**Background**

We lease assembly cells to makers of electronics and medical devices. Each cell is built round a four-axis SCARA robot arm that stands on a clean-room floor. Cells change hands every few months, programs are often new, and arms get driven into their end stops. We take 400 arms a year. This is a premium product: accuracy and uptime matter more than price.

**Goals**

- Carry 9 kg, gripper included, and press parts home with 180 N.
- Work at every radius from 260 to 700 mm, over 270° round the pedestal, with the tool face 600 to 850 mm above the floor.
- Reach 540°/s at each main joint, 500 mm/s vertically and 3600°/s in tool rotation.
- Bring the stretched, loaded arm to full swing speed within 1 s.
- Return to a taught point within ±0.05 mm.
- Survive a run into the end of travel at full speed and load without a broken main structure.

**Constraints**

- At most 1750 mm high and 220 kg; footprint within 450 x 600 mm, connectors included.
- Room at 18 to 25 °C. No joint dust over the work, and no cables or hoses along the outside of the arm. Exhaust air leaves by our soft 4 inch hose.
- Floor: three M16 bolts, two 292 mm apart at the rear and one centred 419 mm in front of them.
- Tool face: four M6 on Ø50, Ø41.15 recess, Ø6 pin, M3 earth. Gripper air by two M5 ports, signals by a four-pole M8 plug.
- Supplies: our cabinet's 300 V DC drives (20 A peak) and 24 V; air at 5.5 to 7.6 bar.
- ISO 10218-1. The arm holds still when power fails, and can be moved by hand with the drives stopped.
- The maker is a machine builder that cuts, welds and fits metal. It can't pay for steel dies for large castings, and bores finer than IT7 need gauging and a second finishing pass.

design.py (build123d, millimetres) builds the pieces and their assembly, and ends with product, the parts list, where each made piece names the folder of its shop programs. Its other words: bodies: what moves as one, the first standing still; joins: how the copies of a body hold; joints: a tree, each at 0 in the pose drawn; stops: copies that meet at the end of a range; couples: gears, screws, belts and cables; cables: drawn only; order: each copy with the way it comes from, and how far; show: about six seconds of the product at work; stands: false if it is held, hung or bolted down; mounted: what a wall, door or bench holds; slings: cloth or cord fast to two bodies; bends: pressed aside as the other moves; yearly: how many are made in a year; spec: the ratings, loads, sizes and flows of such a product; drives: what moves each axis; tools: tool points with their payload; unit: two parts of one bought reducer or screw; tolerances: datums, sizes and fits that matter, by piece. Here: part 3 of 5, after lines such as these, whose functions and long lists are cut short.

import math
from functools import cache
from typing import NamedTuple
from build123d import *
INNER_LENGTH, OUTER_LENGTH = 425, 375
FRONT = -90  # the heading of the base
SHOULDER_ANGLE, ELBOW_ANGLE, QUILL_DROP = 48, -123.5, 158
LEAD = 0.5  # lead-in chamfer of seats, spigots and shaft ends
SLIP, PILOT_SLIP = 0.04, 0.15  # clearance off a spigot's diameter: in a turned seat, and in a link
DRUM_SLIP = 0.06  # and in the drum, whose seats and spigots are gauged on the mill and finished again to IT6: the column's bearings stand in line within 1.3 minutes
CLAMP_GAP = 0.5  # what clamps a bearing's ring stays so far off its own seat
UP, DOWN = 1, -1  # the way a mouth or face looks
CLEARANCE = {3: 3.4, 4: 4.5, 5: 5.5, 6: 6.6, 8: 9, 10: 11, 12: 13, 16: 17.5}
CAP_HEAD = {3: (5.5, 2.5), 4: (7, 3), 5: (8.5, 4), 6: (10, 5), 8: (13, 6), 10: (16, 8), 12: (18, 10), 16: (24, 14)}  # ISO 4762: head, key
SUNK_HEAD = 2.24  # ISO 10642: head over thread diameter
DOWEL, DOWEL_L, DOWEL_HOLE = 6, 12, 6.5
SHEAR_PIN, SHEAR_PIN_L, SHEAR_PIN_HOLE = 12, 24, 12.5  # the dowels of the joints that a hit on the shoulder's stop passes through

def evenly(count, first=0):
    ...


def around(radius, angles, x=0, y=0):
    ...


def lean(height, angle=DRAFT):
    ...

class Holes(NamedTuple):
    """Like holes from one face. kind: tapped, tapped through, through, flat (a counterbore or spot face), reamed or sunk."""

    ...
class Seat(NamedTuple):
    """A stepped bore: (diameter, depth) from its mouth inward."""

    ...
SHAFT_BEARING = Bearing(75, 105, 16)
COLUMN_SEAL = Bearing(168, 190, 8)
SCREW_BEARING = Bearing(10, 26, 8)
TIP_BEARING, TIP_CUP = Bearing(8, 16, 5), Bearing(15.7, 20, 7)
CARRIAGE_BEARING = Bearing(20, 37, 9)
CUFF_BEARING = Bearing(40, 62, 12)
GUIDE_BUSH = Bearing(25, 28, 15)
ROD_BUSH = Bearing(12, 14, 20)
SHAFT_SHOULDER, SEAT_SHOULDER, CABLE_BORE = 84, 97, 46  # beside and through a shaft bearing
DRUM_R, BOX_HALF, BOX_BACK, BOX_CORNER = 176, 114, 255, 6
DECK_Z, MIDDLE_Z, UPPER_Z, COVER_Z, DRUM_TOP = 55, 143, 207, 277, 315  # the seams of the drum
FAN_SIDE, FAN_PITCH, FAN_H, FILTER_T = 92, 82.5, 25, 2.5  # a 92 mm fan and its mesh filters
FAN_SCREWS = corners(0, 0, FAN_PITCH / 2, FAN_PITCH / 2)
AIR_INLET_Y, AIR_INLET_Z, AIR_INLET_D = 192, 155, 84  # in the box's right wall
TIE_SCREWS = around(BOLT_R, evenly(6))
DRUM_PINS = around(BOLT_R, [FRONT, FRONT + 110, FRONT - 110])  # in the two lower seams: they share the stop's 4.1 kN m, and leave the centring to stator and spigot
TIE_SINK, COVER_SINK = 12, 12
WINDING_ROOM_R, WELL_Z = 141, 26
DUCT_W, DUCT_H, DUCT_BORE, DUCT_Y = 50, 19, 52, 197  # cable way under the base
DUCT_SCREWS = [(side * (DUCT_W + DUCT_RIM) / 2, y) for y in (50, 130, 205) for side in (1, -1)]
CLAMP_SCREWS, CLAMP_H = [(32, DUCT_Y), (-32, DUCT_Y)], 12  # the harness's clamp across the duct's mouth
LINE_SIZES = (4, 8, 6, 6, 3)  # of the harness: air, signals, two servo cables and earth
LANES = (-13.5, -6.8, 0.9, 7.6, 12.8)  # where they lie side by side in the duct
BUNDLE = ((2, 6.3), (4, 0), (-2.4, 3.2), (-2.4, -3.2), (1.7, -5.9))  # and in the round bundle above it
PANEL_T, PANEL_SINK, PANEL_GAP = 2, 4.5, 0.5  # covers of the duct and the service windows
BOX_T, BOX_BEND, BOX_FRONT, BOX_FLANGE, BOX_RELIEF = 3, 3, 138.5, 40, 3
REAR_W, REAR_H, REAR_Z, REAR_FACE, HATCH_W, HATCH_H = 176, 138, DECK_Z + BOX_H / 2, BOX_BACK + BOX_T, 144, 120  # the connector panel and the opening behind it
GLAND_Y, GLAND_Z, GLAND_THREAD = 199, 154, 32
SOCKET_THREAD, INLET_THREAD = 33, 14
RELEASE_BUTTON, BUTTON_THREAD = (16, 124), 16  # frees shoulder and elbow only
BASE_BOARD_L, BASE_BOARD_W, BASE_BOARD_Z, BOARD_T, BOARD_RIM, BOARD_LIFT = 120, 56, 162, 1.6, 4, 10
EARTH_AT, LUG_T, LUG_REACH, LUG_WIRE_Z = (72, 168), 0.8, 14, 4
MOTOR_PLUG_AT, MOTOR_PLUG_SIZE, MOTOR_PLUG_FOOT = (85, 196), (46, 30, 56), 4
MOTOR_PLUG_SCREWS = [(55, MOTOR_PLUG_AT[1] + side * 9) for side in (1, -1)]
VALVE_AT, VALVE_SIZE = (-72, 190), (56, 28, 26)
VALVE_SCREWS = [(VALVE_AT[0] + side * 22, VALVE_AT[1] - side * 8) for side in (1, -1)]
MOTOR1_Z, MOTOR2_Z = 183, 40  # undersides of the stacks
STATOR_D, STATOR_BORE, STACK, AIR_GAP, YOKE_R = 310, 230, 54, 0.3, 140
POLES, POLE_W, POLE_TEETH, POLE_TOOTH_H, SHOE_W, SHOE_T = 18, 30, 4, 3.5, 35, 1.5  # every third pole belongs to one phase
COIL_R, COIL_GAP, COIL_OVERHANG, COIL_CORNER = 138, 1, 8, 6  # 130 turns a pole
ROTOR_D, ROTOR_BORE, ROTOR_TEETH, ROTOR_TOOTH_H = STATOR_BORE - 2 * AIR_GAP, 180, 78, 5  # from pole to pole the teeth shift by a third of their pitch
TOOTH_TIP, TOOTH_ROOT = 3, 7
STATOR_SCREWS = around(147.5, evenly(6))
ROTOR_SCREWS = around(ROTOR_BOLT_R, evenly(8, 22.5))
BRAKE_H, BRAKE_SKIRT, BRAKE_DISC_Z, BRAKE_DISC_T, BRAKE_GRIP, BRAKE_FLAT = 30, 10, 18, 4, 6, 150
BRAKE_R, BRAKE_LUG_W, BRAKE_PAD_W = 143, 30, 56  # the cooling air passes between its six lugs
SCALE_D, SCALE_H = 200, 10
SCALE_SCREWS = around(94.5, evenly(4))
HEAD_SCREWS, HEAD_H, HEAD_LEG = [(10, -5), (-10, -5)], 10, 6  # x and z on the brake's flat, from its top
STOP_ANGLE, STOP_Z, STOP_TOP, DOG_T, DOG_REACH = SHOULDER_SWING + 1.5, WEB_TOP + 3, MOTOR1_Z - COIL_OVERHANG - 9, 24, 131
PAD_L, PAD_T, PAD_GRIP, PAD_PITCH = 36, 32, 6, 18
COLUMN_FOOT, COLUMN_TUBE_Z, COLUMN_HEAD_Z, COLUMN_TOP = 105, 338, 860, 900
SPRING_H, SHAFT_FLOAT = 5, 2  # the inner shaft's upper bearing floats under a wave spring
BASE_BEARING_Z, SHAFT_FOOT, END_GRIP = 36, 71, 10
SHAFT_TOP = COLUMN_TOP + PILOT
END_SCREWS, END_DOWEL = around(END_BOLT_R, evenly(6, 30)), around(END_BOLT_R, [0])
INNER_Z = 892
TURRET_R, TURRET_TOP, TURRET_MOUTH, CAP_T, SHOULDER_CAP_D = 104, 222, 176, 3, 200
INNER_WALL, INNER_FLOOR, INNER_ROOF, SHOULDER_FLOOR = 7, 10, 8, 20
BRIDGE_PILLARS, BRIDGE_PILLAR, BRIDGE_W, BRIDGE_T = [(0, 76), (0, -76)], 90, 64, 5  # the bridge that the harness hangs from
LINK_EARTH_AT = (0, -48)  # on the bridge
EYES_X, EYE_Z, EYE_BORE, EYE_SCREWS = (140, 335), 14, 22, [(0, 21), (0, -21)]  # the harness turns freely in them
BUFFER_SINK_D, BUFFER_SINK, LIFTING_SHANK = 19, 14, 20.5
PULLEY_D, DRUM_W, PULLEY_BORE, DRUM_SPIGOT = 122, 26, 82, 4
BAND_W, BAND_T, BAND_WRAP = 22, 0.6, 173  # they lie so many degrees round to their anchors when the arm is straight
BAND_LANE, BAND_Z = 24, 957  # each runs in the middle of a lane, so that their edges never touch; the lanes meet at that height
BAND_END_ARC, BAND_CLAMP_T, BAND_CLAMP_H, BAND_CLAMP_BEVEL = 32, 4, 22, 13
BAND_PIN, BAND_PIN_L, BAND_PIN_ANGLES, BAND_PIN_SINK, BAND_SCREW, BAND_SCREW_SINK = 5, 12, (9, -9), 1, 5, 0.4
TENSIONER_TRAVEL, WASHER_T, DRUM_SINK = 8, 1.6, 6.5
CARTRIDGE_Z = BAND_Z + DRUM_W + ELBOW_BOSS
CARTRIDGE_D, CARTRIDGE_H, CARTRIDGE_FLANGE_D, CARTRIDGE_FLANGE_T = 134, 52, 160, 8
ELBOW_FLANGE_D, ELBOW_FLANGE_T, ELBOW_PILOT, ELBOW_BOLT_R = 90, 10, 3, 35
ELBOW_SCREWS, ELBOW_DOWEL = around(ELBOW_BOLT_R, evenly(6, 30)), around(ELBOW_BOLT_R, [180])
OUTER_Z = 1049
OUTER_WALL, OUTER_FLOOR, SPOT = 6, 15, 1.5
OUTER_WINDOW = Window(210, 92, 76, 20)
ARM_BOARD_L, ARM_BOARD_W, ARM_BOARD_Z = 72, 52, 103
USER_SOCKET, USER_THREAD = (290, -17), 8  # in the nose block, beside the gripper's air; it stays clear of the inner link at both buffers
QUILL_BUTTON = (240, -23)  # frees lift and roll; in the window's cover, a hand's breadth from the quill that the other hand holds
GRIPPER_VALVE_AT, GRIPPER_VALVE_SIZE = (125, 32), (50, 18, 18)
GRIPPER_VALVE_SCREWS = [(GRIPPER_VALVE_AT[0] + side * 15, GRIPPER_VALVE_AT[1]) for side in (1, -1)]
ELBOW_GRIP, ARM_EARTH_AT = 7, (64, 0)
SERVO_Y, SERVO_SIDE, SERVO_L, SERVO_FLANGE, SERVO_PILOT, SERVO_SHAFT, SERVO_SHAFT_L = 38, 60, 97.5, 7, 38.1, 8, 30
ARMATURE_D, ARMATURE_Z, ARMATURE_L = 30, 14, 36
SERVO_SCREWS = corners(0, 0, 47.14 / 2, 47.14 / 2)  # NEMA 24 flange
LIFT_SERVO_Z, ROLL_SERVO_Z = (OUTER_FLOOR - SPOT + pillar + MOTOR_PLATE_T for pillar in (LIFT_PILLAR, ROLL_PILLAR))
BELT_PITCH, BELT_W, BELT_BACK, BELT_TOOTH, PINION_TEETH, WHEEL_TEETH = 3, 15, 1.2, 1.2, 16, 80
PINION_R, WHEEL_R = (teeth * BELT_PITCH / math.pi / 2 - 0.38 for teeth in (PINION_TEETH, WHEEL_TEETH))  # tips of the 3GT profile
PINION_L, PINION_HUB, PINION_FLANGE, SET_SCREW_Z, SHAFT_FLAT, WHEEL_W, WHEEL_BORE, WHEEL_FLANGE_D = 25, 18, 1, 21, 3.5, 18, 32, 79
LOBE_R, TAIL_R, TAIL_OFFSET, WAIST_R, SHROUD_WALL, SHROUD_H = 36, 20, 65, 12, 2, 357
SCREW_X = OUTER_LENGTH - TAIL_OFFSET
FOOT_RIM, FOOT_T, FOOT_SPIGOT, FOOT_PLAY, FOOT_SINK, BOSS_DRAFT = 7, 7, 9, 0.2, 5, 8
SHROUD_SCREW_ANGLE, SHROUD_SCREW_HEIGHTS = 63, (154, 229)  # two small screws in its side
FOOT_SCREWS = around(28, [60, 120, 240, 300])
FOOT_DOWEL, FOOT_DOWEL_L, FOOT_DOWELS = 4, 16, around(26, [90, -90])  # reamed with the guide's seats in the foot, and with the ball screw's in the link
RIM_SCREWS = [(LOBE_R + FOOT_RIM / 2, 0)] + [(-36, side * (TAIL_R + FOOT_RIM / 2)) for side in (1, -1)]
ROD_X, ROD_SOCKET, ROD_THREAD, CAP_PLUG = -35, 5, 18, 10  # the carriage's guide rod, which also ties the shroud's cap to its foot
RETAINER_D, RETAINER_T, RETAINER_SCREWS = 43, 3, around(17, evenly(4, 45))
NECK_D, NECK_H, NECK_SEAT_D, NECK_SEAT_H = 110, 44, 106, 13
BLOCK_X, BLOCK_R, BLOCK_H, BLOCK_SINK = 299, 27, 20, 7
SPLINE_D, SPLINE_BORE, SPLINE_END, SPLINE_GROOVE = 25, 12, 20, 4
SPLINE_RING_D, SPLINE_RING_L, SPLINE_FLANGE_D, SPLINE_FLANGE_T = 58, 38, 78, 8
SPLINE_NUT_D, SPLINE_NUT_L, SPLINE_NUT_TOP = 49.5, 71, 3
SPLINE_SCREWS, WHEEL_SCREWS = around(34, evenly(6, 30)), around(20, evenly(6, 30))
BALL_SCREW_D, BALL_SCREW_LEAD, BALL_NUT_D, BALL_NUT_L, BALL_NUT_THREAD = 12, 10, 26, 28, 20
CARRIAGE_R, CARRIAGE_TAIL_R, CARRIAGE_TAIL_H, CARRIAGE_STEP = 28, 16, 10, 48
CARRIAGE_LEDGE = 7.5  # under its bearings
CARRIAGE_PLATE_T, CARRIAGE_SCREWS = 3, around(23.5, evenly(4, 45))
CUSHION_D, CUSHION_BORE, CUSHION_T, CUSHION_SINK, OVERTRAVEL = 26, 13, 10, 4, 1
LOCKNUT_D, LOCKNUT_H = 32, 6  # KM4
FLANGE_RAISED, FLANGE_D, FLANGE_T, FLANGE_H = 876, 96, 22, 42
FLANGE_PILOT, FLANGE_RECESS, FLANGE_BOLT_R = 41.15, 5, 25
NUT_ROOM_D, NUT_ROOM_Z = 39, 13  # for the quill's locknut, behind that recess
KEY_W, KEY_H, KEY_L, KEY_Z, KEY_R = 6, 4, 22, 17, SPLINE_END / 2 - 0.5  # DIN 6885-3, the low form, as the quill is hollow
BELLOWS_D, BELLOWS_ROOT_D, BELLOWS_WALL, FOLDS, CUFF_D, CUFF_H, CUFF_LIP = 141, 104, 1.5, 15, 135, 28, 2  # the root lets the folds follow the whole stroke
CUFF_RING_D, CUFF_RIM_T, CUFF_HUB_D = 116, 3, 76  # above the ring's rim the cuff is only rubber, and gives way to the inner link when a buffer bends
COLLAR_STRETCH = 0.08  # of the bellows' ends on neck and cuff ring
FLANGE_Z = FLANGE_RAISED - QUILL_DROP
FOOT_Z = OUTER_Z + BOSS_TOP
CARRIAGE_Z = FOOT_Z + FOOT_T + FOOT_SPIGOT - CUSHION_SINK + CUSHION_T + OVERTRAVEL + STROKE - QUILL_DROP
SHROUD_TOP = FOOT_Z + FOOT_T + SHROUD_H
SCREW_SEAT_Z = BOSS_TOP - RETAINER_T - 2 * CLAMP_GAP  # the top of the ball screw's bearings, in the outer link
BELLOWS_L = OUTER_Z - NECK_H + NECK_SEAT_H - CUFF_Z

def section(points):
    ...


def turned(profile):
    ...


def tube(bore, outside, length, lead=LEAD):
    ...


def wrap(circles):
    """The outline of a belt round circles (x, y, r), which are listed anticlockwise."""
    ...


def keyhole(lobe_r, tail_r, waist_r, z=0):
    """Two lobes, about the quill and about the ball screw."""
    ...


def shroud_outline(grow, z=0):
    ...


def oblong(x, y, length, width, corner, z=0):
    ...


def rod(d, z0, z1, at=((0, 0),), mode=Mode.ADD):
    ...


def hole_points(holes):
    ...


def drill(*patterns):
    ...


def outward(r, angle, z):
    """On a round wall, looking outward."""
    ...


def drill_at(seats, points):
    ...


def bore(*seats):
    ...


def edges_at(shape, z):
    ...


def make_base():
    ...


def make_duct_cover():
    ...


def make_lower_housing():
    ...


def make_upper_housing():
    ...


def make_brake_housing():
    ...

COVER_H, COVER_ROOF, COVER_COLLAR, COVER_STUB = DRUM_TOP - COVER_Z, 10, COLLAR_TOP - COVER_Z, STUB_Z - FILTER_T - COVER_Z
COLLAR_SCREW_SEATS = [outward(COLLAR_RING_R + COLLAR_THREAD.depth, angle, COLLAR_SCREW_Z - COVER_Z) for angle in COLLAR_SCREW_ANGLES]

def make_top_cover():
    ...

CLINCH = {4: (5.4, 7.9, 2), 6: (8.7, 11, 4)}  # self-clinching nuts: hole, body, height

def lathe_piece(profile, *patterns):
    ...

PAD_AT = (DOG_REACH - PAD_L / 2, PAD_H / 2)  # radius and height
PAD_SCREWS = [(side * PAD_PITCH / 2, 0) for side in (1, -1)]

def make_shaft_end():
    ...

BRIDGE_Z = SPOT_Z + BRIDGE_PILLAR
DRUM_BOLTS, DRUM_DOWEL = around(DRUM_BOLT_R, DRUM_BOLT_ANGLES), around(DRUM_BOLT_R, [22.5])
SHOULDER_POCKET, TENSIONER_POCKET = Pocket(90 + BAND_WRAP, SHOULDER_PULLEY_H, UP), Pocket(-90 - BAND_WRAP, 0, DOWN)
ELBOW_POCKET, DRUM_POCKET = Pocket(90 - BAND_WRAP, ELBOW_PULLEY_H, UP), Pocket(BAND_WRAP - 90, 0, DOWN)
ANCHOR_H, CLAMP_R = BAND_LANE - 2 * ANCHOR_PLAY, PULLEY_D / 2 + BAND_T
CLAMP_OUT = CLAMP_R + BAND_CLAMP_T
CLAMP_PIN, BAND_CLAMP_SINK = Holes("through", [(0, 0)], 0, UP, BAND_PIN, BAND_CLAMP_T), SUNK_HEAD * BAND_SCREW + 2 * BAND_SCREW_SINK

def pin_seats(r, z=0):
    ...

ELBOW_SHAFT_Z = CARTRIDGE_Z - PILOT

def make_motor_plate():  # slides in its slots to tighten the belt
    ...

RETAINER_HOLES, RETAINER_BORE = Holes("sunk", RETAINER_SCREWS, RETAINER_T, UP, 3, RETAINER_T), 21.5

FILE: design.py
def make_bearing_retainer():  # clamps the outer rings of the ball screw's bearings
    with BuildPart() as part:
        rod(RETAINER_D, 0, RETAINER_T)
        rod(RETAINER_BORE, 0, RETAINER_T, mode=Mode.SUBTRACT)
        drill(RETAINER_HOLES)
    return part.part


FOOT_H, ROD_AT, TAIL_AT = FOOT_T + FOOT_SPIGOT, (ROD_X, 0), (-TAIL_OFFSET, 0)
ROD_Z, ROD_SEAT = FOOT_H - CUSHION_SINK - ROD_SOCKET, ROD_BUSH.bore + SLIP
FOOT_SEATS = [
    Seat((0, 0), FOOT_H, UP, [(GUIDE_BUSH.outside, GUIDE_BUSH.width), (SPLINE_D + 1, FOOT_H + 1)]),
    Seat(TAIL_AT, FOOT_H, UP, [(BALL_NUT_D + 2, FOOT_H + 1)]),
    Seat(ROD_AT, FOOT_H, UP, [(CUSHION_D + 2, CUSHION_SINK), (ROD_SEAT, FOOT_H - ROD_Z)]),
]
FOOT_HOLES = [
    Holes("flat", FOOT_SCREWS, FOOT_H, UP, 8, FOOT_SINK),
    Holes("through", FOOT_SCREWS, FOOT_H - FOOT_SINK, UP, CLEARANCE[4], FOOT_H - FOOT_SINK),
    Holes("reamed", FOOT_DOWELS, FOOT_H, UP, FOOT_DOWEL, FOOT_H + 1),
    Holes("through", RIM_SCREWS, 0, DOWN, CLEARANCE[3], FOOT_T),
    Holes("sunk", [ROD_AT], 0, DOWN, 6, ROD_Z),
]


def make_shroud_foot():
    with BuildPart() as part:
        extrude(shroud_outline(FOOT_RIM), FOOT_T)
        extrude(shroud_outline(-SHROUD_WALL - FOOT_PLAY, FOOT_T), FOOT_SPIGOT)
        chamfer(edges_at(part, FOOT_H), LEAD)
        bore(*FOOT_SEATS)
        drill(*FOOT_HOLES)
    return part.part


SHROUD_THREAD = Holes("tapped through", [(0, 0)], 0, UP, 3, SHROUD_WALL)
SHROUD_SCREW_SEATS = [outward(LOBE_R, SHROUD_SCREW_ANGLE, z) for z in SHROUD_SCREW_HEIGHTS]


def make_quill_shroud():
    with BuildPart() as part:
        extrude(shroud_outline(0), SHROUD_H)
        extrude(shroud_outline(-SHROUD_WALL), SHROUD_H, mode=Mode.SUBTRACT)
        drill_at(SHROUD_SCREW_SEATS, hole_points(SHROUD_THREAD))
    return part.part


SHROUD_CAP_EDGE = 2
SHROUD_CAP_SEATS = [
    Seat(ROD_AT, -CAP_PLUG, DOWN, [(ROD_SEAT, ROD_SOCKET + CLAMP_GAP)]),
    Seat(TAIL_AT, -CAP_PLUG, DOWN, [(TIP_CUP.outside, TIP_CUP.width)]),  # for the rubber cup of the ball screw's tip bearing
    Seat((0, 0), -CAP_PLUG, DOWN, [(LOCKNUT_D + 4, 7)]),  # room for the quill's end
]
SHROUD_CAP_HOLE = Holes("sunk", [ROD_AT], CAP_T, UP, 6, CAP_T + CAP_PLUG - ROD_SOCKET)
ROD_L = FOOT_T + SHROUD_H - CAP_PLUG + ROD_SOCKET - ROD_Z


def make_shroud_cap():
    with BuildPart() as part:
        extrude(shroud_outline(0), CAP_T)
        fillet(edges_at(part, CAP_T), SHROUD_CAP_EDGE)
        extrude(shroud_outline(-SHROUD_WALL - FOOT_PLAY), -CAP_PLUG)
        chamfer(edges_at(part, -CAP_PLUG), LEAD)
        bore(*SHROUD_CAP_SEATS)
        drill(SHROUD_CAP_HOLE)
    return part.part


def carriage_outline():
    return keyhole(CARRIAGE_R, CARRIAGE_TAIL_R, WAIST_R)


CARRIAGE_PLATE_Z, CARRIAGE_BORE = CARRIAGE_LEDGE + 2 * CARRIAGE_BEARING.width, 32.5
CARRIAGE_H, LOCKNUT_Z = CARRIAGE_PLATE_Z - CLAMP_GAP, CARRIAGE_PLATE_Z + CARRIAGE_PLATE_T + 1
CARRIAGE_SEATS = [
    Seat((0, 0), CARRIAGE_H, UP, [(CARRIAGE_BEARING.outside, CARRIAGE_H - CARRIAGE_LEDGE), (CARRIAGE_BORE, CARRIAGE_H + 1)]),
    Seat(ROD_AT, CARRIAGE_H, UP, [(ROD_BUSH.outside, CARRIAGE_H + 1)]),
]
CARRIAGE_HOLES = Holes("tapped", CARRIAGE_SCREWS, CARRIAGE_H, UP, 4, 11)
CARRIAGE_THREAD = Holes("tapped through", [TAIL_AT], CARRIAGE_H, UP, BALL_NUT_THREAD, CARRIAGE_TAIL_H)
FINE_PITCH = 1  # of the ball nut's nose and the small locknuts


def make_carriage():  # the ball nut hangs under its tail
    with BuildPart() as part:
        extrude(carriage_outline(), CARRIAGE_H)
        with Locations((-CARRIAGE_STEP, 0, 0)):
            Box(TAIL_OFFSET, TAIL_OFFSET, CARRIAGE_H - CARRIAGE_TAIL_H, align=(Align.MAX, Align.CENTER, Align.MIN), mode=Mode.SUBTRACT)
        bore(*CARRIAGE_SEATS)
        drill(CARRIAGE_HOLES, CARRIAGE_THREAD)
    return part.part


def carriage_plate_outline():
    with BuildSketch() as outline:
        Circle(CARRIAGE_R)
        with Locations((ROD_X, 0)):
            Circle(CUSHION_D / 2 + 2, mode=Mode.SUBTRACT)
        Circle(CARRIAGE_BORE / 2, mode=Mode.SUBTRACT)
        with Locations(*CARRIAGE_SCREWS):
            Circle(CLEARANCE[4] / 2, mode=Mode.SUBTRACT)
    return outline.sketch


def make_carriage_plate():  # clamps the outer rings of the carriage's bearings
    with BuildPart() as part:
        extrude(carriage_plate_outline(), CARRIAGE_PLATE_T)
    return part.part


CARRIAGE_SPACER = tube(CARRIAGE_BEARING.bore + 0.2, SPLINE_D, LOCKNUT_Z - CARRIAGE_PLATE_Z, 0.3)  # between locknut and bearings


def make_carriage_spacer():
    return lathe_piece(CARRIAGE_SPACER)


CUFF_BEARING_Z = FLANGE_T + BELLOWS_WALL
TOOL_FLANGE = [(FLANGE_PILOT / 2, 0), (FLANGE_D / 2, 0, 1), (FLANGE_D / 2, FLANGE_T), (23, FLANGE_T), (23, CUFF_BEARING_Z), ((CUFF_BEARING.bore - SLIP) / 2, CUFF_BEARING_Z),
               ((CUFF_BEARING.bore - SLIP) / 2, FLANGE_H), ((SPLINE_END + SLIP) / 2, FLANGE_H), ((SPLINE_END + SLIP) / 2, NUT_ROOM_Z), (NUT_ROOM_D / 2, NUT_ROOM_Z),
               (NUT_ROOM_D / 2, FLANGE_RECESS), (FLANGE_PILOT / 2, FLANGE_RECESS)]
FLANGE_HOLES = [
    Holes("tapped", around(FLANGE_BOLT_R, evenly(4)), 0, DOWN, 6, 12),
    Holes("reamed", around(FLANGE_BOLT_R, [135]), 0, DOWN, DOWEL, 8),
    Holes("tapped", around(FLANGE_BOLT_R, [-30]), 0, DOWN, 3, 7),
]
KEYWAY_R = KEY_R + KEY_H / 2 + 0.2


def make_tool_flange():
    with BuildPart() as part:
        revolve(turned(TOOL_FLANGE), Axis.Z)
        drill(*FLANGE_HOLES)
        Box(KEYWAY_R, KEY_W, FLANGE_H, align=(Align.MIN, Align.CENTER, Align.MIN), mode=Mode.SUBTRACT)
    return part.part


CUFF_RING_R, CUFF_RING_H = CUFF_RING_D / 2, CUFF_BEARING.width + 2
CUFF_RING = [
    ((CUFF_BEARING.outside + SLIP) / 2, 0), (CUFF_RING_R, 0), (CUFF_RING_R, CUFF_RIM_T), (CUFF_HUB_D / 2, CUFF_RIM_T), (CUFF_HUB_D / 2, CUFF_RING_H),
    (28, CUFF_RING_H), (28, CUFF_BEARING.width), ((CUFF_BEARING.outside + SLIP) / 2, CUFF_BEARING.width)]


def make_cuff_ring():
    return lathe_piece(CUFF_RING)


FOLD_FROM, FOLD_TO = CUFF_H + 2, BELLOWS_L - NECK_SEAT_H - 2
LIP_R, COLLAR_R = CUFF_RING_R - CUFF_LIP, (NECK_SEAT_D - COLLAR_STRETCH) / 2 + BELLOWS_WALL


def bellows_face(inset):
    """All that lies inside the bellows' outer skin (0) or its inner one (the wall), as half a section. The cuff holds its ring's rim between two lips."""
    step, depth = (FOLD_TO - FOLD_FROM) / FOLDS / 2, (BELLOWS_D - BELLOWS_ROOT_D) / 2
    folds = [((BELLOWS_D if k % 2 else BELLOWS_ROOT_D) / 2 - inset * math.hypot(step, depth) / step, FOLD_FROM + k * step) for k in range(2 * FOLDS)]
    cuff_r, collar_r, shoulder = CUFF_D / 2 - inset, COLLAR_R - inset, CUFF_H - 2 - inset
    rim_top = inset + CUFF_RIM_T
    groove = [(LIP_R, 0), (LIP_R, inset), (CUFF_RING_R, inset), (CUFF_RING_R, rim_top), (LIP_R, rim_top), (LIP_R, rim_top + inset)]
    cuff = [*groove, (cuff_r, rim_top + inset), (cuff_r, shoulder)] if inset else [(cuff_r - 1.5, 0), (cuff_r, 1.5), (cuff_r, shoulder)]
    face = section([(0, 0), *cuff, *folds, (collar_r, FOLD_TO - inset), (collar_r, BELLOWS_L), (0, BELLOWS_L)])
    for crest, radius in ((True, BELLOWS_WALL + 0.5 - inset), (False, 0.5 + inset)):
        face = face.fillet_2d(radius, [v for v in face.vertices() if any(abs(v.Z - z) + abs(v.X - r) < 1e-6 for r, z in folds[crest::2])])
    return face


def make_bellows():  # of polyurethane rubber
    with BuildPart() as part:
        revolve(bellows_face(0), Axis.Z)
        revolve(bellows_face(BELLOWS_WALL), Axis.Z, mode=Mode.SUBTRACT)
    return part.part


# ================================================================ bought parts
def hexagon(flats, z0, z1, mode=Mode.ADD):
    with BuildSketch(Plane.XY.offset(z0)) as outline:
        RegularPolygon(flats / 2, 6, major_radius=False)
    extrude(outline.sketch, z1 - z0, mode=mode)


def block(size, x, y, z, mode=Mode.ADD):
    with Locations((x, y, z)):
        Box(*size, align=(Align.CENTER, Align.CENTER, Align.MIN), mode=mode)


@cache
def make_cap_screw(d, length):  # ISO 4762
    head, key = CAP_HEAD[d]
    with BuildPart() as part:
        revolve(turned([(0, -length), (d / 2, -length, d / 10), (d / 2, 0), (head / 2, 0, 0), (head / 2, d, d / 10), (0, d)]), Axis.Z)
        hexagon(key, d / 2, d, Mode.SUBTRACT)
    return part.part


@cache
def make_button_screw(d, length):  # ISO 7380
    head, high = 0.95 * d, 0.55 * d
    with BuildPart() as part:
        revolve(section([(0, -length), (d / 2, -length), (d / 2, 0), (head, 0), (head, 0.15 * high), (0.8 * head, 0.55 * high), (0.4 * head, high), (0, high)]), Axis.Z)
        hexagon(0.6 * d, 0.3 * high, high, Mode.SUBTRACT)
    return part.part


@cache
def make_sunk_screw(d, length):  # ISO 10642
    head = SUNK_HEAD * d / 2
    with BuildPart() as part:
        revolve(section([(0, -length), (d / 2, -length), (d / 2, d / 2 - head), (head, 0), (0, 0)]), Axis.Z)
        hexagon(2 * d / 3, -0.4 * d, 0, Mode.SUBTRACT)
    return part.part


def make_set_screw(d, length):  # ISO 4026
    with BuildPart() as part:
        revolve(turned([(0, -length), (d / 2, -length, 0.35), (d / 2, 0, 0), (0, 0)]), Axis.Z)
        hexagon(d / 2, -d / 2, 0, Mode.SUBTRACT)
    return part.part


@cache
def make_dowel(d, length):  # ISO 2338, m6 in a hole of H7
    return lathe_piece(tube(0, d, length, d / 10))


def make_clinch_nut(d):
    hole, body, high = CLINCH[d]
    return lathe_piece([(d / 2, -0.9, 0), (hole / 2, -0.9, 0), (hole / 2, 0), (body / 2, 0, 0), (body / 2, high, 0), (d / 2, high, 0)])


def make_standoff():
    return lathe_piece(tube(3, 4.2, BOARD_LIFT, 0))


def make_pillar(d, flats, length, stud):  # hexagon spacer, male and female
    with BuildPart() as part:
        hexagon(flats, 0, length)
        rod(d, -stud, 0)
        rod(d, length - 2.5 * d, length, mode=Mode.SUBTRACT)
    return part.part


def make_jam_nut(d, flats, high):
    with BuildPart() as part:
        hexagon(flats, 0, high)
        rod(d, 0, high, mode=Mode.SUBTRACT)
    return part.part


def make_locknut(d, outside, high):  # slotted bearing nut; its face at 0 meets the inner ring only
    face_r = d / 2 + 0.28 * (outside - d)
    with BuildPart() as part:
        revolve(turned([(d / 2, 0, 0.3), (face_r, 0), (outside / 2, lean(outside / 2 - face_r, 30)), (outside / 2, high, 0.3), (d / 2, high, 0.3)]), Axis.Z)
        with PolarLocations(outside / 2, 4):
            Box(outside / 16 + 2, outside / 16 + 2, 2 * high, mode=Mode.SUBTRACT)
    return part.part


def make_washer():  # ISO 7089
    return lathe_piece(tube(8.4, 16, WASHER_T, 0))


def ring_radii(bearing):
    depth = (bearing.outside - bearing.bore) / 2
    return bearing.bore / 2 + 0.32 * depth, bearing.outside / 2 - 0.3 * depth


def raceway(bearing, gap):
    """The groove of the inner ring, or, less a gap, the balls that run in it."""
    race, w = ring_radii(bearing)[0] + gap, bearing.width
    deep = race - 0.04 * (bearing.outside - bearing.bore)
    return [(race, 0.7 * w - gap, 0), (deep, 0.7 * w - gap, 0), (deep, 0.3 * w + gap, 0), (race, 0.3 * w + gap, 0)]


@cache
def make_inner_ring(bearing):
    ring = tube(bearing.bore, 2 * ring_radii(bearing)[0], bearing.width)
    return lathe_piece(ring[:2] + raceway(bearing, 0)[::-1] + ring[2:])


@cache
def make_outer_ring(bearing):  # with its balls, cage and shields
    race, land = ring_radii(bearing)
    r, w = bearing.outside / 2, bearing.width
    return lathe_piece([(race + 0.05, 0.3, 0), (land, 0.3), (land, 0, 0), (r, 0), (r, w), (land, w, 0), (land, w - 0.3), (race + 0.05, w - 0.3, 0), *raceway(bearing, 0.05)])


def make_column_seal():  # drawn as it sits; free, its lip is 2 under the journal and its rim 0.4 over the seat
    lip, r, w = COLUMN_SEAL.bore / 2, COLUMN_SEAL.outside / 2 + 0.04, COLUMN_SEAL.width
    return lathe_piece([(r - 2, 0, 0), (r, 0), (r, w), (lip + 2, w), (lip, 3), (lip + 3, 2), (lip + 4, w - 2), (r - 2, w - 2)])


def make_wave_spring():  # its waves run straight across
    r, thick, waves = SHAFT_BEARING.outside / 2 - 0.3, 0.8, 3
    crests = [(r * (k / waves - 1), (SPRING_H - thick) * (k % 2)) for k in range(2 * waves + 1)]
    ridge = [(x + side * 2, z) for x, z in crests for side in (-1, 1)]
    with BuildPart() as part:
        extrude(section(ridge + [(x, z + thick) for x, z in ridge[::-1]]), r + 1, both=True)
        rod(2 * r, 0, SPRING_H, mode=Mode.INTERSECT)
        rod(SEAT_SHOULDER, 0, SPRING_H, mode=Mode.SUBTRACT)
    return part.part


def make_bush(bush):
    return lathe_piece(tube(bush.bore + 0.08, bush.outside + 0.05, bush.width, 0.3))


def make_guide_rod():
    return lathe_piece(tube(0, ROD_BUSH.bore, ROD_L), *[Holes("tapped", [(0, 0)], z, way, 6, ROD_THREAD) for z, way in ((0, DOWN), (ROD_L, UP))])


def make_cushion():  # the lift's end buffer
    return lathe_piece(tube(CUSHION_BORE, CUSHION_D, CUSHION_T))


def make_tip_cup():  # grips the bearing at the screw's tip, and gives to where the guide rod leads the nut
    inner, outer, floor = TIP_CUP.bore / 2, TIP_CUP.outside / 2, TIP_CUP.width - 1
    return lathe_piece([(inner, 0), (outer, 0, 0), (outer, TIP_CUP.width), (inner - 1, TIP_CUP.width, 0), (inner - 1, floor, 0), (inner, floor)])


SHOE_R = STATOR_BORE / 2 + POLE_TOOTH_H + SHOE_T

def tooth_gap(tip_r, depth):
    """Between two tapered teeth. It lies along x, its depth counts outward, and it runs out past the tips."""
    mouth, floor = (math.pi * r / ROTOR_TEETH - tooth / 2 for r, tooth in ((tip_r, TOOTH_TIP), (tip_r + depth, TOOTH_ROOT)))
    flank = [(tip_r - depth / 4, mouth + (mouth - floor) / 4), (tip_r + depth, floor)]
    with BuildSketch() as outline:
        Polygon(*[(x, -y) for x, y in flank], *flank[::-1], align=None)
    return outline.sketch


def pole_outline():
    """Along x: a shank, and a shoe whose teeth have the rotor's pitch."""
    with BuildSketch() as outline:
        Circle(SHOE_R)
        Rectangle(YOKE_R, SHOE_W, align=(Align.MIN, Align.CENTER), mode=Mode.INTERSECT)
        Rectangle(YOKE_R + 1, POLE_W, align=(Align.MIN, Align.CENTER))
        Circle(STATOR_BORE / 2, mode=Mode.SUBTRACT)
        with Locations(*[Rot(0, 0, (k - POLE_TEETH / 2) * 360 / ROTOR_TEETH) for k in range(POLE_TEETH + 1)]):
            add(tooth_gap(STATOR_BORE / 2, POLE_TOOTH_H), mode=Mode.SUBTRACT)
    return outline.sketch


def wound_pole():
    with BuildPart() as part:
        with BuildSketch(Plane.XY.offset(-COIL_OVERHANG)) as coil:
            Circle(COIL_R)
            Circle(SHOE_R, mode=Mode.SUBTRACT)
            apex = COIL_GAP / 2 / math.sin(math.pi / POLES)
            Polygon((apex, 0), *around(STATOR_D, [-180 / POLES, 180 / POLES], apex), align=None, mode=Mode.INTERSECT)
        extrude(coil.sketch, STACK + 2 * COIL_OVERHANG)
        fillet(part.edges().filter_by(GeomType.LINE).filter_by(Plane.XY), COIL_CORNER)
        extrude(pole_outline(), STACK)
    return part.part


def make_stator():  # of thin, insulated electrical steel; a pole stands before each screw, so that its hole leaves the yoke's flux room
    with BuildPart() as part:
        revolve(turned(tube(2 * YOKE_R, STATOR_D - DRUM_SLIP, STACK)), Axis.Z)
        with PolarLocations(0, POLES):
            add(wound_pole())
        rod(CLEARANCE[6], 0, STACK, STATOR_SCREWS, Mode.SUBTRACT)
    return part.part


def make_rotor():
    with BuildPart() as part:
        revolve(turned([(ROTOR_BORE / 2, 0), (ROTOR_D / 2, 0, 0), (ROTOR_D / 2, STACK, 0), (ROTOR_BORE / 2, STACK)]), Axis.Z)
        with BuildSketch() as gaps, PolarLocations(0, ROTOR_TEETH):
            add(tooth_gap(ROTOR_D / 2, -ROTOR_TOOTH_H))
        extrude(gaps.sketch, STACK, dir=(0, 0, 1), mode=Mode.SUBTRACT)
        rod(CLEARANCE[6], 0, STACK, ROTOR_SCREWS, Mode.SUBTRACT)
    return part.part


BRAKE_HUB_R, BRAKE_BACK = 107, Pos(0, BRAKE_FLAT, BRAKE_H) * Rot(-90, 0, 0) * Rot(0, 0, 180)  # the flat for the encoder's head: x, and z from the top


def make_brake_body():  # closed round its disc: dust could leave only by the long, narrow gap at the hub
    r, inner, slot_r, low, high = (STATOR_D - DRUM_SLIP) / 2, BRAKE_HUB_R + 0.4, WINDING_ROOM_R - 3, BRAKE_DISC_Z - 0.3, BRAKE_DISC_Z + BRAKE_DISC_T + 0.3
    with BuildPart() as part:
        revolve(turned(tube(2 * WINDING_ROOM_R, 2 * r, BRAKE_H)), Axis.Z)
        with BuildSketch() as lugs, PolarLocations(r, len(STATOR_SCREWS)):
            Rectangle(2 * BRAKE_LUG_W, BRAKE_LUG_W)
        extrude(lugs.sketch, BRAKE_H, mode=Mode.INTERSECT)
        revolve(turned([(inner, BRAKE_SKIRT), (BRAKE_R, BRAKE_SKIRT), (BRAKE_R, BRAKE_H), (inner, BRAKE_H), (inner, high), (slot_r, high), (slot_r, low), (inner, low)]), Axis.Z)
        block((BRAKE_PAD_W, BRAKE_FLAT - slot_r - 1, BRAKE_H - BRAKE_SKIRT), 0, (BRAKE_FLAT + slot_r + 1) / 2, BRAKE_SKIRT)
        rod(CLEARANCE[6], 0, BRAKE_H, STATOR_SCREWS, Mode.SUBTRACT)
        drill_at([BRAKE_BACK * Pos(*at) for at in HEAD_SCREWS], [(1.5, 0), (1.5, 8)])
    return part.part


def make_brake_disc():
    hub_r, disc_r, high = BRAKE_HUB_R, WINDING_ROOM_R - 5, BRAKE_DISC_Z + BRAKE_DISC_T
    with BuildPart() as part:
        revolve(turned([(ROTOR_BORE / 2, 0), (hub_r, 0), (hub_r, BRAKE_DISC_Z), (disc_r, BRAKE_DISC_Z), (disc_r, high), (hub_r, high), (hub_r, BRAKE_H + 1.5),
                        (SCALE_D / 2, BRAKE_H + 1.5), (SCALE_D / 2, BRAKE_H), (ROTOR_BORE / 2, BRAKE_H)]), Axis.Z)
        rod(CLEARANCE[6], 0, BRAKE_GRIP, ROTOR_SCREWS, Mode.SUBTRACT)
        rod(11, BRAKE_GRIP, BRAKE_H + 2, ROTOR_SCREWS, Mode.SUBTRACT)
        rod(3, BRAKE_H - 8, BRAKE_H, SCALE_SCREWS, Mode.SUBTRACT)
    return part.part


SCALE_GRIP = 6


def make_encoder_scale():
    return lathe_piece(tube(ROTOR_BORE + 0.2, SCALE_D, SCALE_H), Holes("flat", SCALE_SCREWS, SCALE_H, UP, 6, SCALE_H - SCALE_GRIP),
                       Holes("through", SCALE_SCREWS, 0, DOWN, CLEARANCE[3], SCALE_H))


def make_encoder_head():  # its leg on the brake's flat sets the gap of 0.8; it slides out through the notch
    nose = SCALE_D / 2 + 0.8
    with BuildPart() as part:
        block((20, BRAKE_FLAT - nose, HEAD_H - 2), 0, (BRAKE_FLAT + nose) / 2, BRAKE_H + 2)
        block((20, 30, 2), 0, BRAKE_FLAT - 15, BRAKE_H)
        block((30, HEAD_LEG, HEAD_H + 10), 0, BRAKE_FLAT + HEAD_LEG / 2, BRAKE_H - 10)
        drill_at([BRAKE_BACK * Pos(*at, HEAD_LEG) for at in HEAD_SCREWS], [(CLEARANCE[3] / 2, 0), (CLEARANCE[3] / 2, HEAD_LEG)])
    return part.part


def make_stop_pad():
    with BuildPart() as part:
        block((PAD_L, STOP_TOP - STOP_Z, PAD_T), 0, 0, 0)
        fillet(part.edges().filter_by(Axis.Z), 2)
        drill(Holes("flat", PAD_SCREWS, PAD_T, UP, 9, PAD_T - PAD_GRIP), Holes("through", PAD_SCREWS, 0, DOWN, CLEARANCE[5], PAD_GRIP))
    return part.part


def make_fan():  # it blows upward; frame and impeller are drawn as one
    bore_d, hub_d = FAN_SIDE - 4, 38
    with BuildPart() as part:
        extrude(oblong(0, 0, FAN_SIDE, FAN_SIDE, 6), FAN_H)
        rod(bore_d, 0, FAN_H, mode=Mode.SUBTRACT)
        rod(CLEARANCE[4], 0, FAN_H, FAN_SCREWS, Mode.SUBTRACT)
        rod(hub_d, 2, FAN_H)
        with Locations((0, 0, FAN_H - 1.5)), PolarLocations((bore_d + hub_d) / 4, 4, 45):
            Box((bore_d - hub_d) / 2 + 2, 4, 3)
        with Locations(*[Rot(0, 0, angle) * Pos(bore_d / 4 + 7, 0, 11) * Rot(50, 0, 0) for angle in evenly(7)]):
            Box(bore_d / 2 - 18, 18, 1.2)
    return part.part


@cache
def make_filter():  # its mesh is drawn as slots
    with BuildPart() as part:
        extrude(oblong(0, 0, FAN_SIDE, FAN_SIDE, 6), FILTER_T)
        rod(CLEARANCE[4], 0, FILTER_T, FAN_SCREWS, Mode.SUBTRACT)
        for y in range(-36, 37, 6):
            block((2 * math.sqrt(42**2 - (abs(y) + 2) ** 2), 4, FILTER_T), 0, y, 0, Mode.SUBTRACT)
    return part.part


def band_outline(ends):
    """A band seen from above; ends: (x of the pulley, angle where the band leaves it, angle of its clamp)."""
    r, edges, spans = PULLEY_D / 2, [], []
    for x, leave, clamp in ends:
        tip = clamp + math.copysign(BAND_END_ARC / 2, clamp - leave)
        under, over = (around(r + t, [leave, (leave + tip) / 2, tip], x) for t in (0, BAND_T))
        edges += [Edge.make_three_point_arc(*under), Edge.make_three_point_arc(*over), Edge.make_line(under[-1], over[-1])]
        spans.append((under[0], over[0]))
    return Face(Wire(edges + [Edge.make_line(*span) for span in zip(*spans)]))


def make_bands():
    """Two opposed bands, one above the other; each end has two holes that fit the pins, and a wider one for the screw."""
    with BuildPart() as part:
        for side in (1, -1):
            ends = [(x, side * 90, side * 90 + way * BAND_WRAP + ELBOW_ANGLE) for x, way in ((0, side), (INNER_LENGTH, -side))]
            middle = -side * BAND_LANE / 2
            extrude(Pos(0, 0, middle - BAND_W / 2) * band_outline(ends), BAND_W, dir=(0, 0, 1))
            for x, _, clamp in ends:
                end = Pos(x, 0, middle) * Rot(0, 0, clamp)
                drill_at([end * seat for seat in pin_seats(CLAMP_R)], hole_points(CLAMP_PIN))
                drill_at([end * outward(CLAMP_R, 0, 0)], hole_points(CLAMP_PIN._replace(d=CLEARANCE[BAND_SCREW])))
    return part.part


def make_lifting_eye():  # DIN 580 M12
    with BuildPart() as part:
        revolve(section([(0, -LIFTING_SHANK), (6, -LIFTING_SHANK), (6, 0), (15, 0), (15, 4), (11, 10), (0, 10)]), Axis.Z)
        with Locations(Pos(0, 0, 27) * Rot(90, 0, 0)):
            Torus(21, 6)
    return part.part


def make_servo_case():
    with BuildPart() as part:
        block((SERVO_SIDE, SERVO_SIDE, SERVO_L - 22), 0, 0, 0)
        chamfer(part.edges().filter_by(Axis.Z), 3)
        rod(11, SERVO_FLANGE, SERVO_L, SERVO_SCREWS, Mode.SUBTRACT)
        rod(CLEARANCE[5], 0, SERVO_FLANGE, SERVO_SCREWS, Mode.SUBTRACT)
        rod(SERVO_PILOT, -3, 0)
        rod(50, SERVO_L - 22, SERVO_L)
        block((12, 20, 28), SERVO_SIDE / 2 + 6, 0, 14)  # keyed sockets for power, and for encoder and brake
        rod(SERVO_SHAFT + 0.1, -3, 70, mode=Mode.SUBTRACT)
        rod(ARMATURE_D + 0.6, ARMATURE_Z - 0.1, ARMATURE_Z + ARMATURE_L + 0.1, mode=Mode.SUBTRACT)
    return part.part


def shaft_flat(z):
    block((2, SERVO_SHAFT, 8), SHAFT_FLAT + 1, 0, z + SET_SCREW_Z - 4, Mode.SUBTRACT)


def make_servo_shaft():
    with BuildPart() as part:
        revolve(turned([(0, -SERVO_SHAFT_L), (SERVO_SHAFT / 2, -SERVO_SHAFT_L), (SERVO_SHAFT / 2, 69), (0, 69)]), Axis.Z)
        rod(ARMATURE_D, ARMATURE_Z, ARMATURE_Z + ARMATURE_L)
        shaft_flat(-SERVO_SHAFT_L)
    return part.part


def grooves(radius, count, z0, z1):
    rod(1.9, z0, z1, around(radius - BELT_TOOTH + 0.95, evenly(count)), Mode.SUBTRACT)


def make_pinion():
    teeth_top = PINION_FLANGE + BELT_W + 2 * LEAD
    with BuildPart() as part:
        rod(2 * PINION_R, PINION_FLANGE, teeth_top)
        grooves(PINION_R, PINION_TEETH, PINION_FLANGE, teeth_top)
        rod(PINION_HUB, 0, PINION_FLANGE)
        rod(PINION_HUB, teeth_top, PINION_L)
        rod(SERVO_SHAFT, 0, PINION_L, mode=Mode.SUBTRACT)
        with Locations(Pos(PINION_HUB / 2, 0, SET_SCREW_Z) * Rot(0, 90, 0)):
            Cylinder(4 / 2, PINION_HUB, mode=Mode.SUBTRACT)
    return part.part


def make_roll_wheel():
    with BuildPart() as part:
        rod(2 * WHEEL_R, PINION_FLANGE, WHEEL_W - PINION_FLANGE)
        grooves(WHEEL_R, WHEEL_TEETH, PINION_FLANGE, WHEEL_W - PINION_FLANGE)
        for z in (0, WHEEL_W - PINION_FLANGE):
            rod(WHEEL_FLANGE_D, z, z + PINION_FLANGE)
        bore(Seat((0, 0), 0, DOWN, [(WHEEL_BORE, WHEEL_W)]))
        rod(CLEARANCE[4], 0, WHEEL_W, WHEEL_SCREWS, Mode.SUBTRACT)
    return part.part


def make_toothed_belt(*circles):  # its back, on the tips of the pulleys
    with BuildPart() as part:
        extrude(wrap([(x, y, r + BELT_BACK) for x, y, r in circles]), BELT_W)
        extrude(wrap(list(circles)), BELT_W, mode=Mode.SUBTRACT)
    return part.part


SCREW_THREAD_Z, SCREW_Z = -2 * SCREW_BEARING.width, OUTER_Z + SCREW_SEAT_Z
TIP_BEARING_Z = SHROUD_TOP - CAP_PLUG + 0.5
LIFT_PINION_Z = LIFT_SERVO_Z - SERVO_SHAFT_L


def make_ball_screw():
    r, journal, stem, tip = BALL_SCREW_D / 2, SCREW_BEARING.bore / 2, SERVO_SHAFT / 2, TIP_BEARING_Z - SCREW_Z
    with BuildPart() as part:
        revolve(turned([(0, -SCREW_SEAT_Z - 1), (stem, -SCREW_SEAT_Z - 1), (stem, SCREW_THREAD_Z - 10), (journal, SCREW_THREAD_Z - 10), (journal, 0), (7.5, 0), (7.5, 4), (r, 4),
                        (r, tip, 1), (TIP_BEARING.bore / 2, tip), (TIP_BEARING.bore / 2, tip + TIP_BEARING.width), (0, tip + TIP_BEARING.width)]), Axis.Z)
        shaft_flat(LIFT_PINION_Z - SCREW_SEAT_Z)
    return part.part


def make_ball_nut():
    hole = BALL_SCREW_D / 2 + 0.05
    return lathe_piece([(hole, -CARRIAGE_TAIL_H), (BALL_NUT_THREAD / 2, -CARRIAGE_TAIL_H), (BALL_NUT_THREAD / 2, 0), (BALL_NUT_D / 2, 0), (BALL_NUT_D / 2, BALL_NUT_L), (hole, BALL_NUT_L)])


SPLINE_FOOT = FLANGE_H
SPLINE_TOP = CARRIAGE_Z + CARRIAGE_LEDGE - FLANGE_Z
QUILL_END, QUILL_L = FLANGE_RECESS + 0.5, CARRIAGE_Z + LOCKNUT_Z + LOCKNUT_H + 2 - FLANGE_Z
SPLINE_TRACKS = around(SPLINE_D / 2, evenly(3, 60))


def make_quill():
    end, r, hole = SPLINE_END / 2, SPLINE_D / 2, SPLINE_BORE / 2
    with BuildPart() as part:
        revolve(turned([(hole, QUILL_END), (end, QUILL_END), (end, SPLINE_FOOT), (r, SPLINE_FOOT, 0.3), (r, SPLINE_TOP, 0.3), (end, SPLINE_TOP), (end, QUILL_L), (hole, QUILL_L)]), Axis.Z)
        rod(SPLINE_GROOVE, SPLINE_FOOT, SPLINE_TOP, SPLINE_TRACKS, Mode.SUBTRACT)
        block((KEY_H, KEY_W, KEY_L), KEY_R, 0, KEY_Z, Mode.SUBTRACT)
    return part.part


def make_key():
    with BuildPart() as part:
        block((KEY_H, KEY_W, KEY_L), 0, 0, 0)
    return part.part


SPLINE_RACE_Z = SPLINE_NUT_L - SPLINE_NUT_TOP - NECK_H  # from the nut's lower end to the neck


def make_spline_nut():
    r, race = SPLINE_NUT_D / 2, SPLINE_RING_D / 2 - 2.5
    with BuildPart() as part:
        revolve(turned([(SPLINE_D / 2 + 0.05, 0), (r, 0), (r, SPLINE_RACE_Z), (race, SPLINE_RACE_Z), (race, SPLINE_RACE_Z + 22), (r, SPLINE_RACE_Z + 22), (r, SPLINE_NUT_L),
                        (SPLINE_D / 2 + 0.05, SPLINE_NUT_L)]), Axis.Z)
        rod(SPLINE_GROOVE - 0.1, 5, SPLINE_NUT_L - 5, SPLINE_TRACKS)  # rows of balls
        rod(4, SPLINE_NUT_L - 10, SPLINE_NUT_L, WHEEL_SCREWS, Mode.SUBTRACT)
    return part.part


def make_spline_ring():
    hole, race, r, top = SPLINE_NUT_D / 2 + 0.05, SPLINE_RING_D / 2 - 2.45, SPLINE_RING_D / 2, SPLINE_RING_L - SPLINE_FLANGE_T
    return lathe_piece([(hole, -SPLINE_FLANGE_T), (SPLINE_FLANGE_D / 2, -SPLINE_FLANGE_T), (SPLINE_FLANGE_D / 2, 0), (r, 0), (r, top), (hole, top), (hole, 22.05), (race, 22.05),
                        (race, -0.05), (hole, -0.05)], Holes("through", SPLINE_SCREWS, -SPLINE_FLANGE_T, DOWN, CLEARANCE[4], SPLINE_FLANGE_T))


CLAMP_W = 8


def make_bellows_clamp():  # closed, it sinks 0.4 into the collar
    with BuildPart() as part:
        revolve(turned(tube(2 * COLLAR_R, 2 * COLLAR_R + 1.4, CLAMP_W, 0)), Axis.Z)
        block((8, 3, CLAMP_W), 0, COLLAR_R + 1.8, 0)
    return part.part


def make_gland():
    with BuildPart() as part:
        hexagon(40, 0, 6)
        revolve(turned([(13, -12), (GLAND_THREAD / 2, -12), (GLAND_THREAD / 2, 6), (21, 6), (21, 29, 2), (13, 29)]), Axis.Z)
        rod(26, 0, 6, mode=Mode.SUBTRACT)
        rod(26, -3, 0)  # its blanking insert
    return part.part


SOCKET_DEPTH_IN, INLET_DEPTH_IN = 18, 20


def make_socket(pins):  # keyed round receptacle for a jam nut, without the flat of its shell
    with BuildPart() as part:
        revolve(turned([(0, -SOCKET_DEPTH_IN), (SOCKET_THREAD / 2, -SOCKET_DEPTH_IN), (SOCKET_THREAD / 2, 0), (22, 0), (22, 3), (17, 3), (17, 18), (15, 18), (15, 6), (0, 6)]), Axis.Z)
        rod(2, 6, 15, around(10, evenly(pins - pins // 3)) + around(5, evenly(pins // 3)))
        block((3, 3, 11), 0, 14.5, 6)
    return part.part


def make_air_inlet(tube_d):
    with BuildPart() as part:
        hexagon(17, 0, 4)
        rod(INLET_THREAD, -INLET_DEPTH_IN, 0)
        rod(12, 4, 12)
        rod(tube_d + 0.1, -INLET_DEPTH_IN, 12, mode=Mode.SUBTRACT)
    return part.part


def make_air_fitting():
    return lathe_piece([(1, -4, 0), (2.5, -4), (2.5, 0), (4.5, 0, 0), (4.5, 16), (2, 16), (2, 4), (1, 4, 0)])


COIL_AT, SWITCH_PORT = (-6, -5), (14, 5)


def make_valve():
    with BuildPart() as part:
        block(VALVE_SIZE, 0, 0, 0)
        block((18, 14, 26), *COIL_AT, VALVE_SIZE[2])
        rod(CLEARANCE[4], 0, VALVE_SIZE[2], [(x - VALVE_AT[0], y - VALVE_AT[1]) for x, y in VALVE_SCREWS], Mode.SUBTRACT)
        rod(5, VALVE_SIZE[2] - 7, VALVE_SIZE[2], [SWITCH_PORT], Mode.SUBTRACT)
    return part.part


def make_earth_lug():
    with BuildPart() as part:
        rod(10, 0, LUG_T)
        block((4, 3, LUG_T), 0, 5.5, 0)
        block((4, 1.5, 3), 0, 6.75, 0)
        block((4, LUG_REACH - 6, 4), 0, (LUG_REACH + 6) / 2, LUG_WIRE_Z - 2)
        rod(5.3, 0, LUG_T, mode=Mode.SUBTRACT)
    return part.part


def make_cable_clamp():  # its two halves are drawn as one
    with BuildPart() as part:
        block((2 * CLAMP_SCREWS[0][0] + 12, 14, CLAMP_H), 0, DUCT_Y, 0)
        rod(CLEARANCE[4], 0, CLAMP_H, CLAMP_SCREWS, Mode.SUBTRACT)
        for lane, d in zip(LANES, LINE_SIZES):
            rod(d + 0.1, 0, CLAMP_H, [(lane, DUCT_Y)], Mode.SUBTRACT)
    return part.part


def make_harness_eye():
    with BuildPart() as part:
        block((10, 2 * EYE_SCREWS[0][1] + 9, 10), 0, 0, 0)
        with Locations(Pos(0, 0, EYE_Z) * Rot(0, 90, 0)):
            Cylinder(EYE_Z - 0.5, 10)
            Cylinder(EYE_BORE / 2, 10, mode=Mode.SUBTRACT)
        rod(4, 0, 10, EYE_SCREWS, Mode.SUBTRACT)
    return part.part


def make_grommet(wall):  # drawn as it sits, without its slits, simplified; the air of the bellows passes between its spokes
    r = CABLE_BORE / 2
    with BuildPart() as part:
        revolve(section([(0, -0.5), (r - 0.3, -0.5), (r + 0.45, 0), (r, 0.45), (r, wall), (r + 3, wall), (r + 3, wall + 2), (0, wall + 2)]), Axis.Z)
        rod(9, -1, wall + 2, around(r - 7, evenly(8)), Mode.SUBTRACT)
        for at, d in zip(BUNDLE, LINE_SIZES):
            rod(d + 0.1, -1, wall + 2, [at], Mode.SUBTRACT)
    return part.part


def make_motor_plug():  # both halves, plugged together
    (x, y), (length, width, _) = MOTOR_PLUG_AT, MOTOR_PLUG_SIZE
    with BuildPart() as part:
        block(MOTOR_PLUG_SIZE, x, y, 0)
        block((length + 12, width, MOTOR_PLUG_FOOT), x - 6, y, 0)
        rod(CLEARANCE[4], 0, MOTOR_PLUG_FOOT, MOTOR_PLUG_SCREWS, Mode.SUBTRACT)
    return part.part


BUTTON_DEPTH_IN, USER_DEPTH_IN = 14, 12


def make_release_button():  # its plunger lies 3 down in its bezel
    return lathe_piece([(0, -BUTTON_DEPTH_IN), (BUTTON_THREAD / 2, -BUTTON_DEPTH_IN), (BUTTON_THREAD / 2, 0), (9.5, 0, 0), (9.5, 2.5), (6.5, 2.5), (6.5, -0.5), (0, -0.5)])


def make_user_socket():
    with BuildPart() as part:
        hexagon(11, 0, 2)
        rod(USER_THREAD, -USER_DEPTH_IN, 8)
        rod(5, 2, 8, mode=Mode.SUBTRACT)
    return part.part


def make_gripper_valve():
    with BuildPart() as part:
        block(GRIPPER_VALVE_SIZE, *GRIPPER_VALVE_AT, 0)
        rod(4, 0, 9, GRIPPER_VALVE_SCREWS, Mode.SUBTRACT)
    return part.part


def make_pressure_switch():
    with BuildPart() as part:
        rod(5, -5, 0)
        hexagon(12, 0, 6)
        rod(12, 6, 26)
    return part.part


FLIP = Rot(180, 0, 0)
SHOULDER = Rot(0, 0, FRONT + SHOULDER_ANGLE)
SHAFT = SHOULDER * Rot(0, 0, ELBOW_ANGLE)
INNER = SHOULDER * Pos(0, 0, INNER_Z)
CARTRIDGE = SHOULDER * Pos(INNER_LENGTH, 0, CARTRIDGE_Z)
ELBOW = SHOULDER * Pos(INNER_LENGTH, 0, 0) * Rot(0, 0, ELBOW_ANGLE)
OUTER = ELBOW * Pos(0, 0, OUTER_Z)
NOSE = OUTER * Pos(OUTER_LENGTH, 0, 0)
QUILL = ELBOW * Pos(OUTER_LENGTH, 0, 0)
SCREW = ELBOW * Pos(SCREW_X, 0, 0)
MOTORS = [Pos(0, 0, z) for z in (MOTOR1_Z, MOTOR2_Z)]
ROTORS = [frame * motor for frame, motor in zip((SHOULDER, SHAFT), MOTORS)]
BRAKE_BACKS = [motor * Pos(0, 0, STACK) * BRAKE_BACK for motor in MOTORS]
DOG = SHOULDER * Pos(0, 0, STOP_Z)
PADS = [DOG * Pos(PAD_AT[0], -side * DOG_T / 2, PAD_AT[1]) * Rot(side * 90, 0, 0) for side in (1, -1)]
DRIVING_PULLEY, TENSIONER = SHAFT * Pos(0, 0, COLUMN_TOP), SHAFT * Pos(0, 0, BAND_Z)
ELBOW_PULLEY, ELBOW_DRUM = ELBOW * Pos(0, 0, CARTRIDGE_Z) * FLIP, ELBOW * Pos(0, 0, BAND_Z) * FLIP
DRUMS = [(DRIVING_PULLEY, SHOULDER_POCKET), (TENSIONER, TENSIONER_POCKET), (ELBOW_PULLEY, ELBOW_POCKET), (ELBOW_DRUM, DRUM_POCKET)]
BAND_ENDS = [drum * Rot(0, 0, angle) * Pos(0, 0, z - way * BAND_LANE / 2) for drum, (angle, z, way) in DRUMS]
BAND_PINS = [end * seat for end in BAND_ENDS for seat in pin_seats(CLAMP_OUT - BAND_PIN_SINK)]
BAND_SCREWS = [end * outward(CLAMP_OUT - BAND_SCREW_SINK, 0, 0) for end in BAND_ENDS]
COLLAR_SCREWS = [Pos(0, 0, COVER_Z) * seat for seat in COLLAR_SCREW_SEATS]
SHROUD = QUILL * Pos(0, 0, FOOT_Z + FOOT_T)
BRIDGE = INNER * Pos(0, 0, BRIDGE_Z)
EYES = [INNER * Pos(x, 0, INNER_FLOOR) for x in EYES_X]
SERVOS = [OUTER * Pos(0, -SERVO_Y, LIFT_SERVO_Z), OUTER * Pos(0, SERVO_Y, ROLL_SERVO_Z)]
PINIONS = [servo * Pos(0, 0, -SERVO_SHAFT_L) for servo in SERVOS] + [OUTER * Pos(SCREW_X, 0, LIFT_PINION_Z)]
SHAFT_BEARINGS = [Pos(0, 0, BASE_BEARING_Z), CARTRIDGE, CARTRIDGE * Pos(0, 0, CARTRIDGE_H - SHAFT_BEARING.width)]
SCREW_BEARINGS = [SCREW * Pos(0, 0, SCREW_Z - k * SCREW_BEARING.width) for k in (1, 2)]
ROD = QUILL * Pos(ROD_X, 0, 0)

CARRIAGE_BEARINGS = [QUILL * Pos(0, 0, CARRIAGE_Z + z) for z in (CARRIAGE_LEDGE, CARRIAGE_LEDGE + CARRIAGE_BEARING.width)]
DOWELS = [frame * Pos(*at[0], z) for frame, at, z in ((SHAFT, END_DOWEL, SHAFT_FOOT), (SHAFT, END_DOWEL, SHAFT_TOP), (ELBOW_DRUM, DRUM_DOWEL, 0),
                                                     (ELBOW, END_DOWEL, ELBOW_SHAFT_Z), (OUTER, ELBOW_DOWEL, ELBOW_PILOT))]
LINK_EARTH = BRIDGE * Pos(*LINK_EARTH_AT, BRIDGE_T)
EARTH_LUGS = [Pos(*EARTH_AT, DECK_Z) * Rot(0, 0, -90), LINK_EARTH * Rot(0, 0, 90), LINK_EARTH * Pos(0, 0, LUG_T) * Rot(0, 0, -90), OUTER * Pos(*ARM_EARTH_AT, OUTER_FLOOR - SPOT) * Rot(0, 0, 90)]
SIDE_WALL = Pos(-BOX_HALF, GLAND_Y, GLAND_Z) * Rot(0, -90, 0)
AIR_INLET = Pos(BOX_HALF, AIR_INLET_Y, AIR_INLET_Z) * Rot(0, 90, 0)
FAN_Z = DRUM_TOP - COVER_ROOF - FAN_H
INSIDE_WALL = Pos(0, 0, -BOX_T) * FLIP
REAR_PANEL = Pos(0, REAR_FACE, 0) * Rot(90, 0, 0)
BASE_BOARD = REAR_PANEL * Pos(0, BASE_BOARD_Z, BOARD_LIFT)
ARM_BOARD = OUTER * Pos(OUTER_WINDOW.x, 0, ARM_BOARD_Z) * FLIP
VALVE = Pos(*VALVE_AT, DECK_Z)
USER_PORT, BUTTON_PORT = OUTER * Pos(*USER_SOCKET, -BLOCK_H) * FLIP, OUTER * Pos(*QUILL_BUTTON, PANEL_SINK - PANEL_T) * FLIP


def rear_wall(at):
    return Pos(at[0], REAR_FACE, at[1]) * Rot(-90, 0, 0)


def spread(piece, frame, points, z, way=UP):
    """Copies at the points of a frame, upright or upside down."""
    return [frame * Pos(x, y, z) * (Location() if way == UP else FLIP) * piece for x, y in points]


def each(piece, frames, z=0):
    return [frame * Pos(0, 0, z) * piece for frame in frames]


def on_each(piece, frames, points, z):
    return [copy for frame in frames for copy in spread(piece, frame, points, z)]


if __name__ == "__main__":
    ground = Location()
    shaft_end, plate, panel_screw = make_shaft_end(), make_motor_plate(), make_button_screw(4, 8)
    shear_pin = make_dowel(SHEAR_PIN, SHEAR_PIN_L)
    assembly = Compound(children=[
        ground * make_base(),  # Base-1
        Pos(0, 0, PANEL_SINK - PANEL_T) * make_duct_cover(),  # Duct cover-1
        *spread(panel_screw, ground, DUCT_SCREWS, PANEL_SINK - PANEL_T, DOWN),  # Panel screw
        Pos(0, 0, DECK_Z) * make_lower_housing(),  # Lower housing-1
        Pos(0, 0, MIDDLE_Z) * make_upper_housing(),  # Upper housing-1
        *spread(make_cap_screw(8, 160), ground, TIE_SCREWS, UPPER_Z - TIE_SINK),  # Tie screw
        *on_each(shear_pin, [Pos(0, 0, z) for z in (DECK_Z, MIDDLE_Z)], DRUM_PINS, -SHEAR_PIN_L / 2),  # Shear pin
        Pos(0, 0, UPPER_Z) * make_brake_housing(),  # Brake housing-1
        Pos(0, 0, COVER_Z) * make_top_cover(),  # Top cover-1
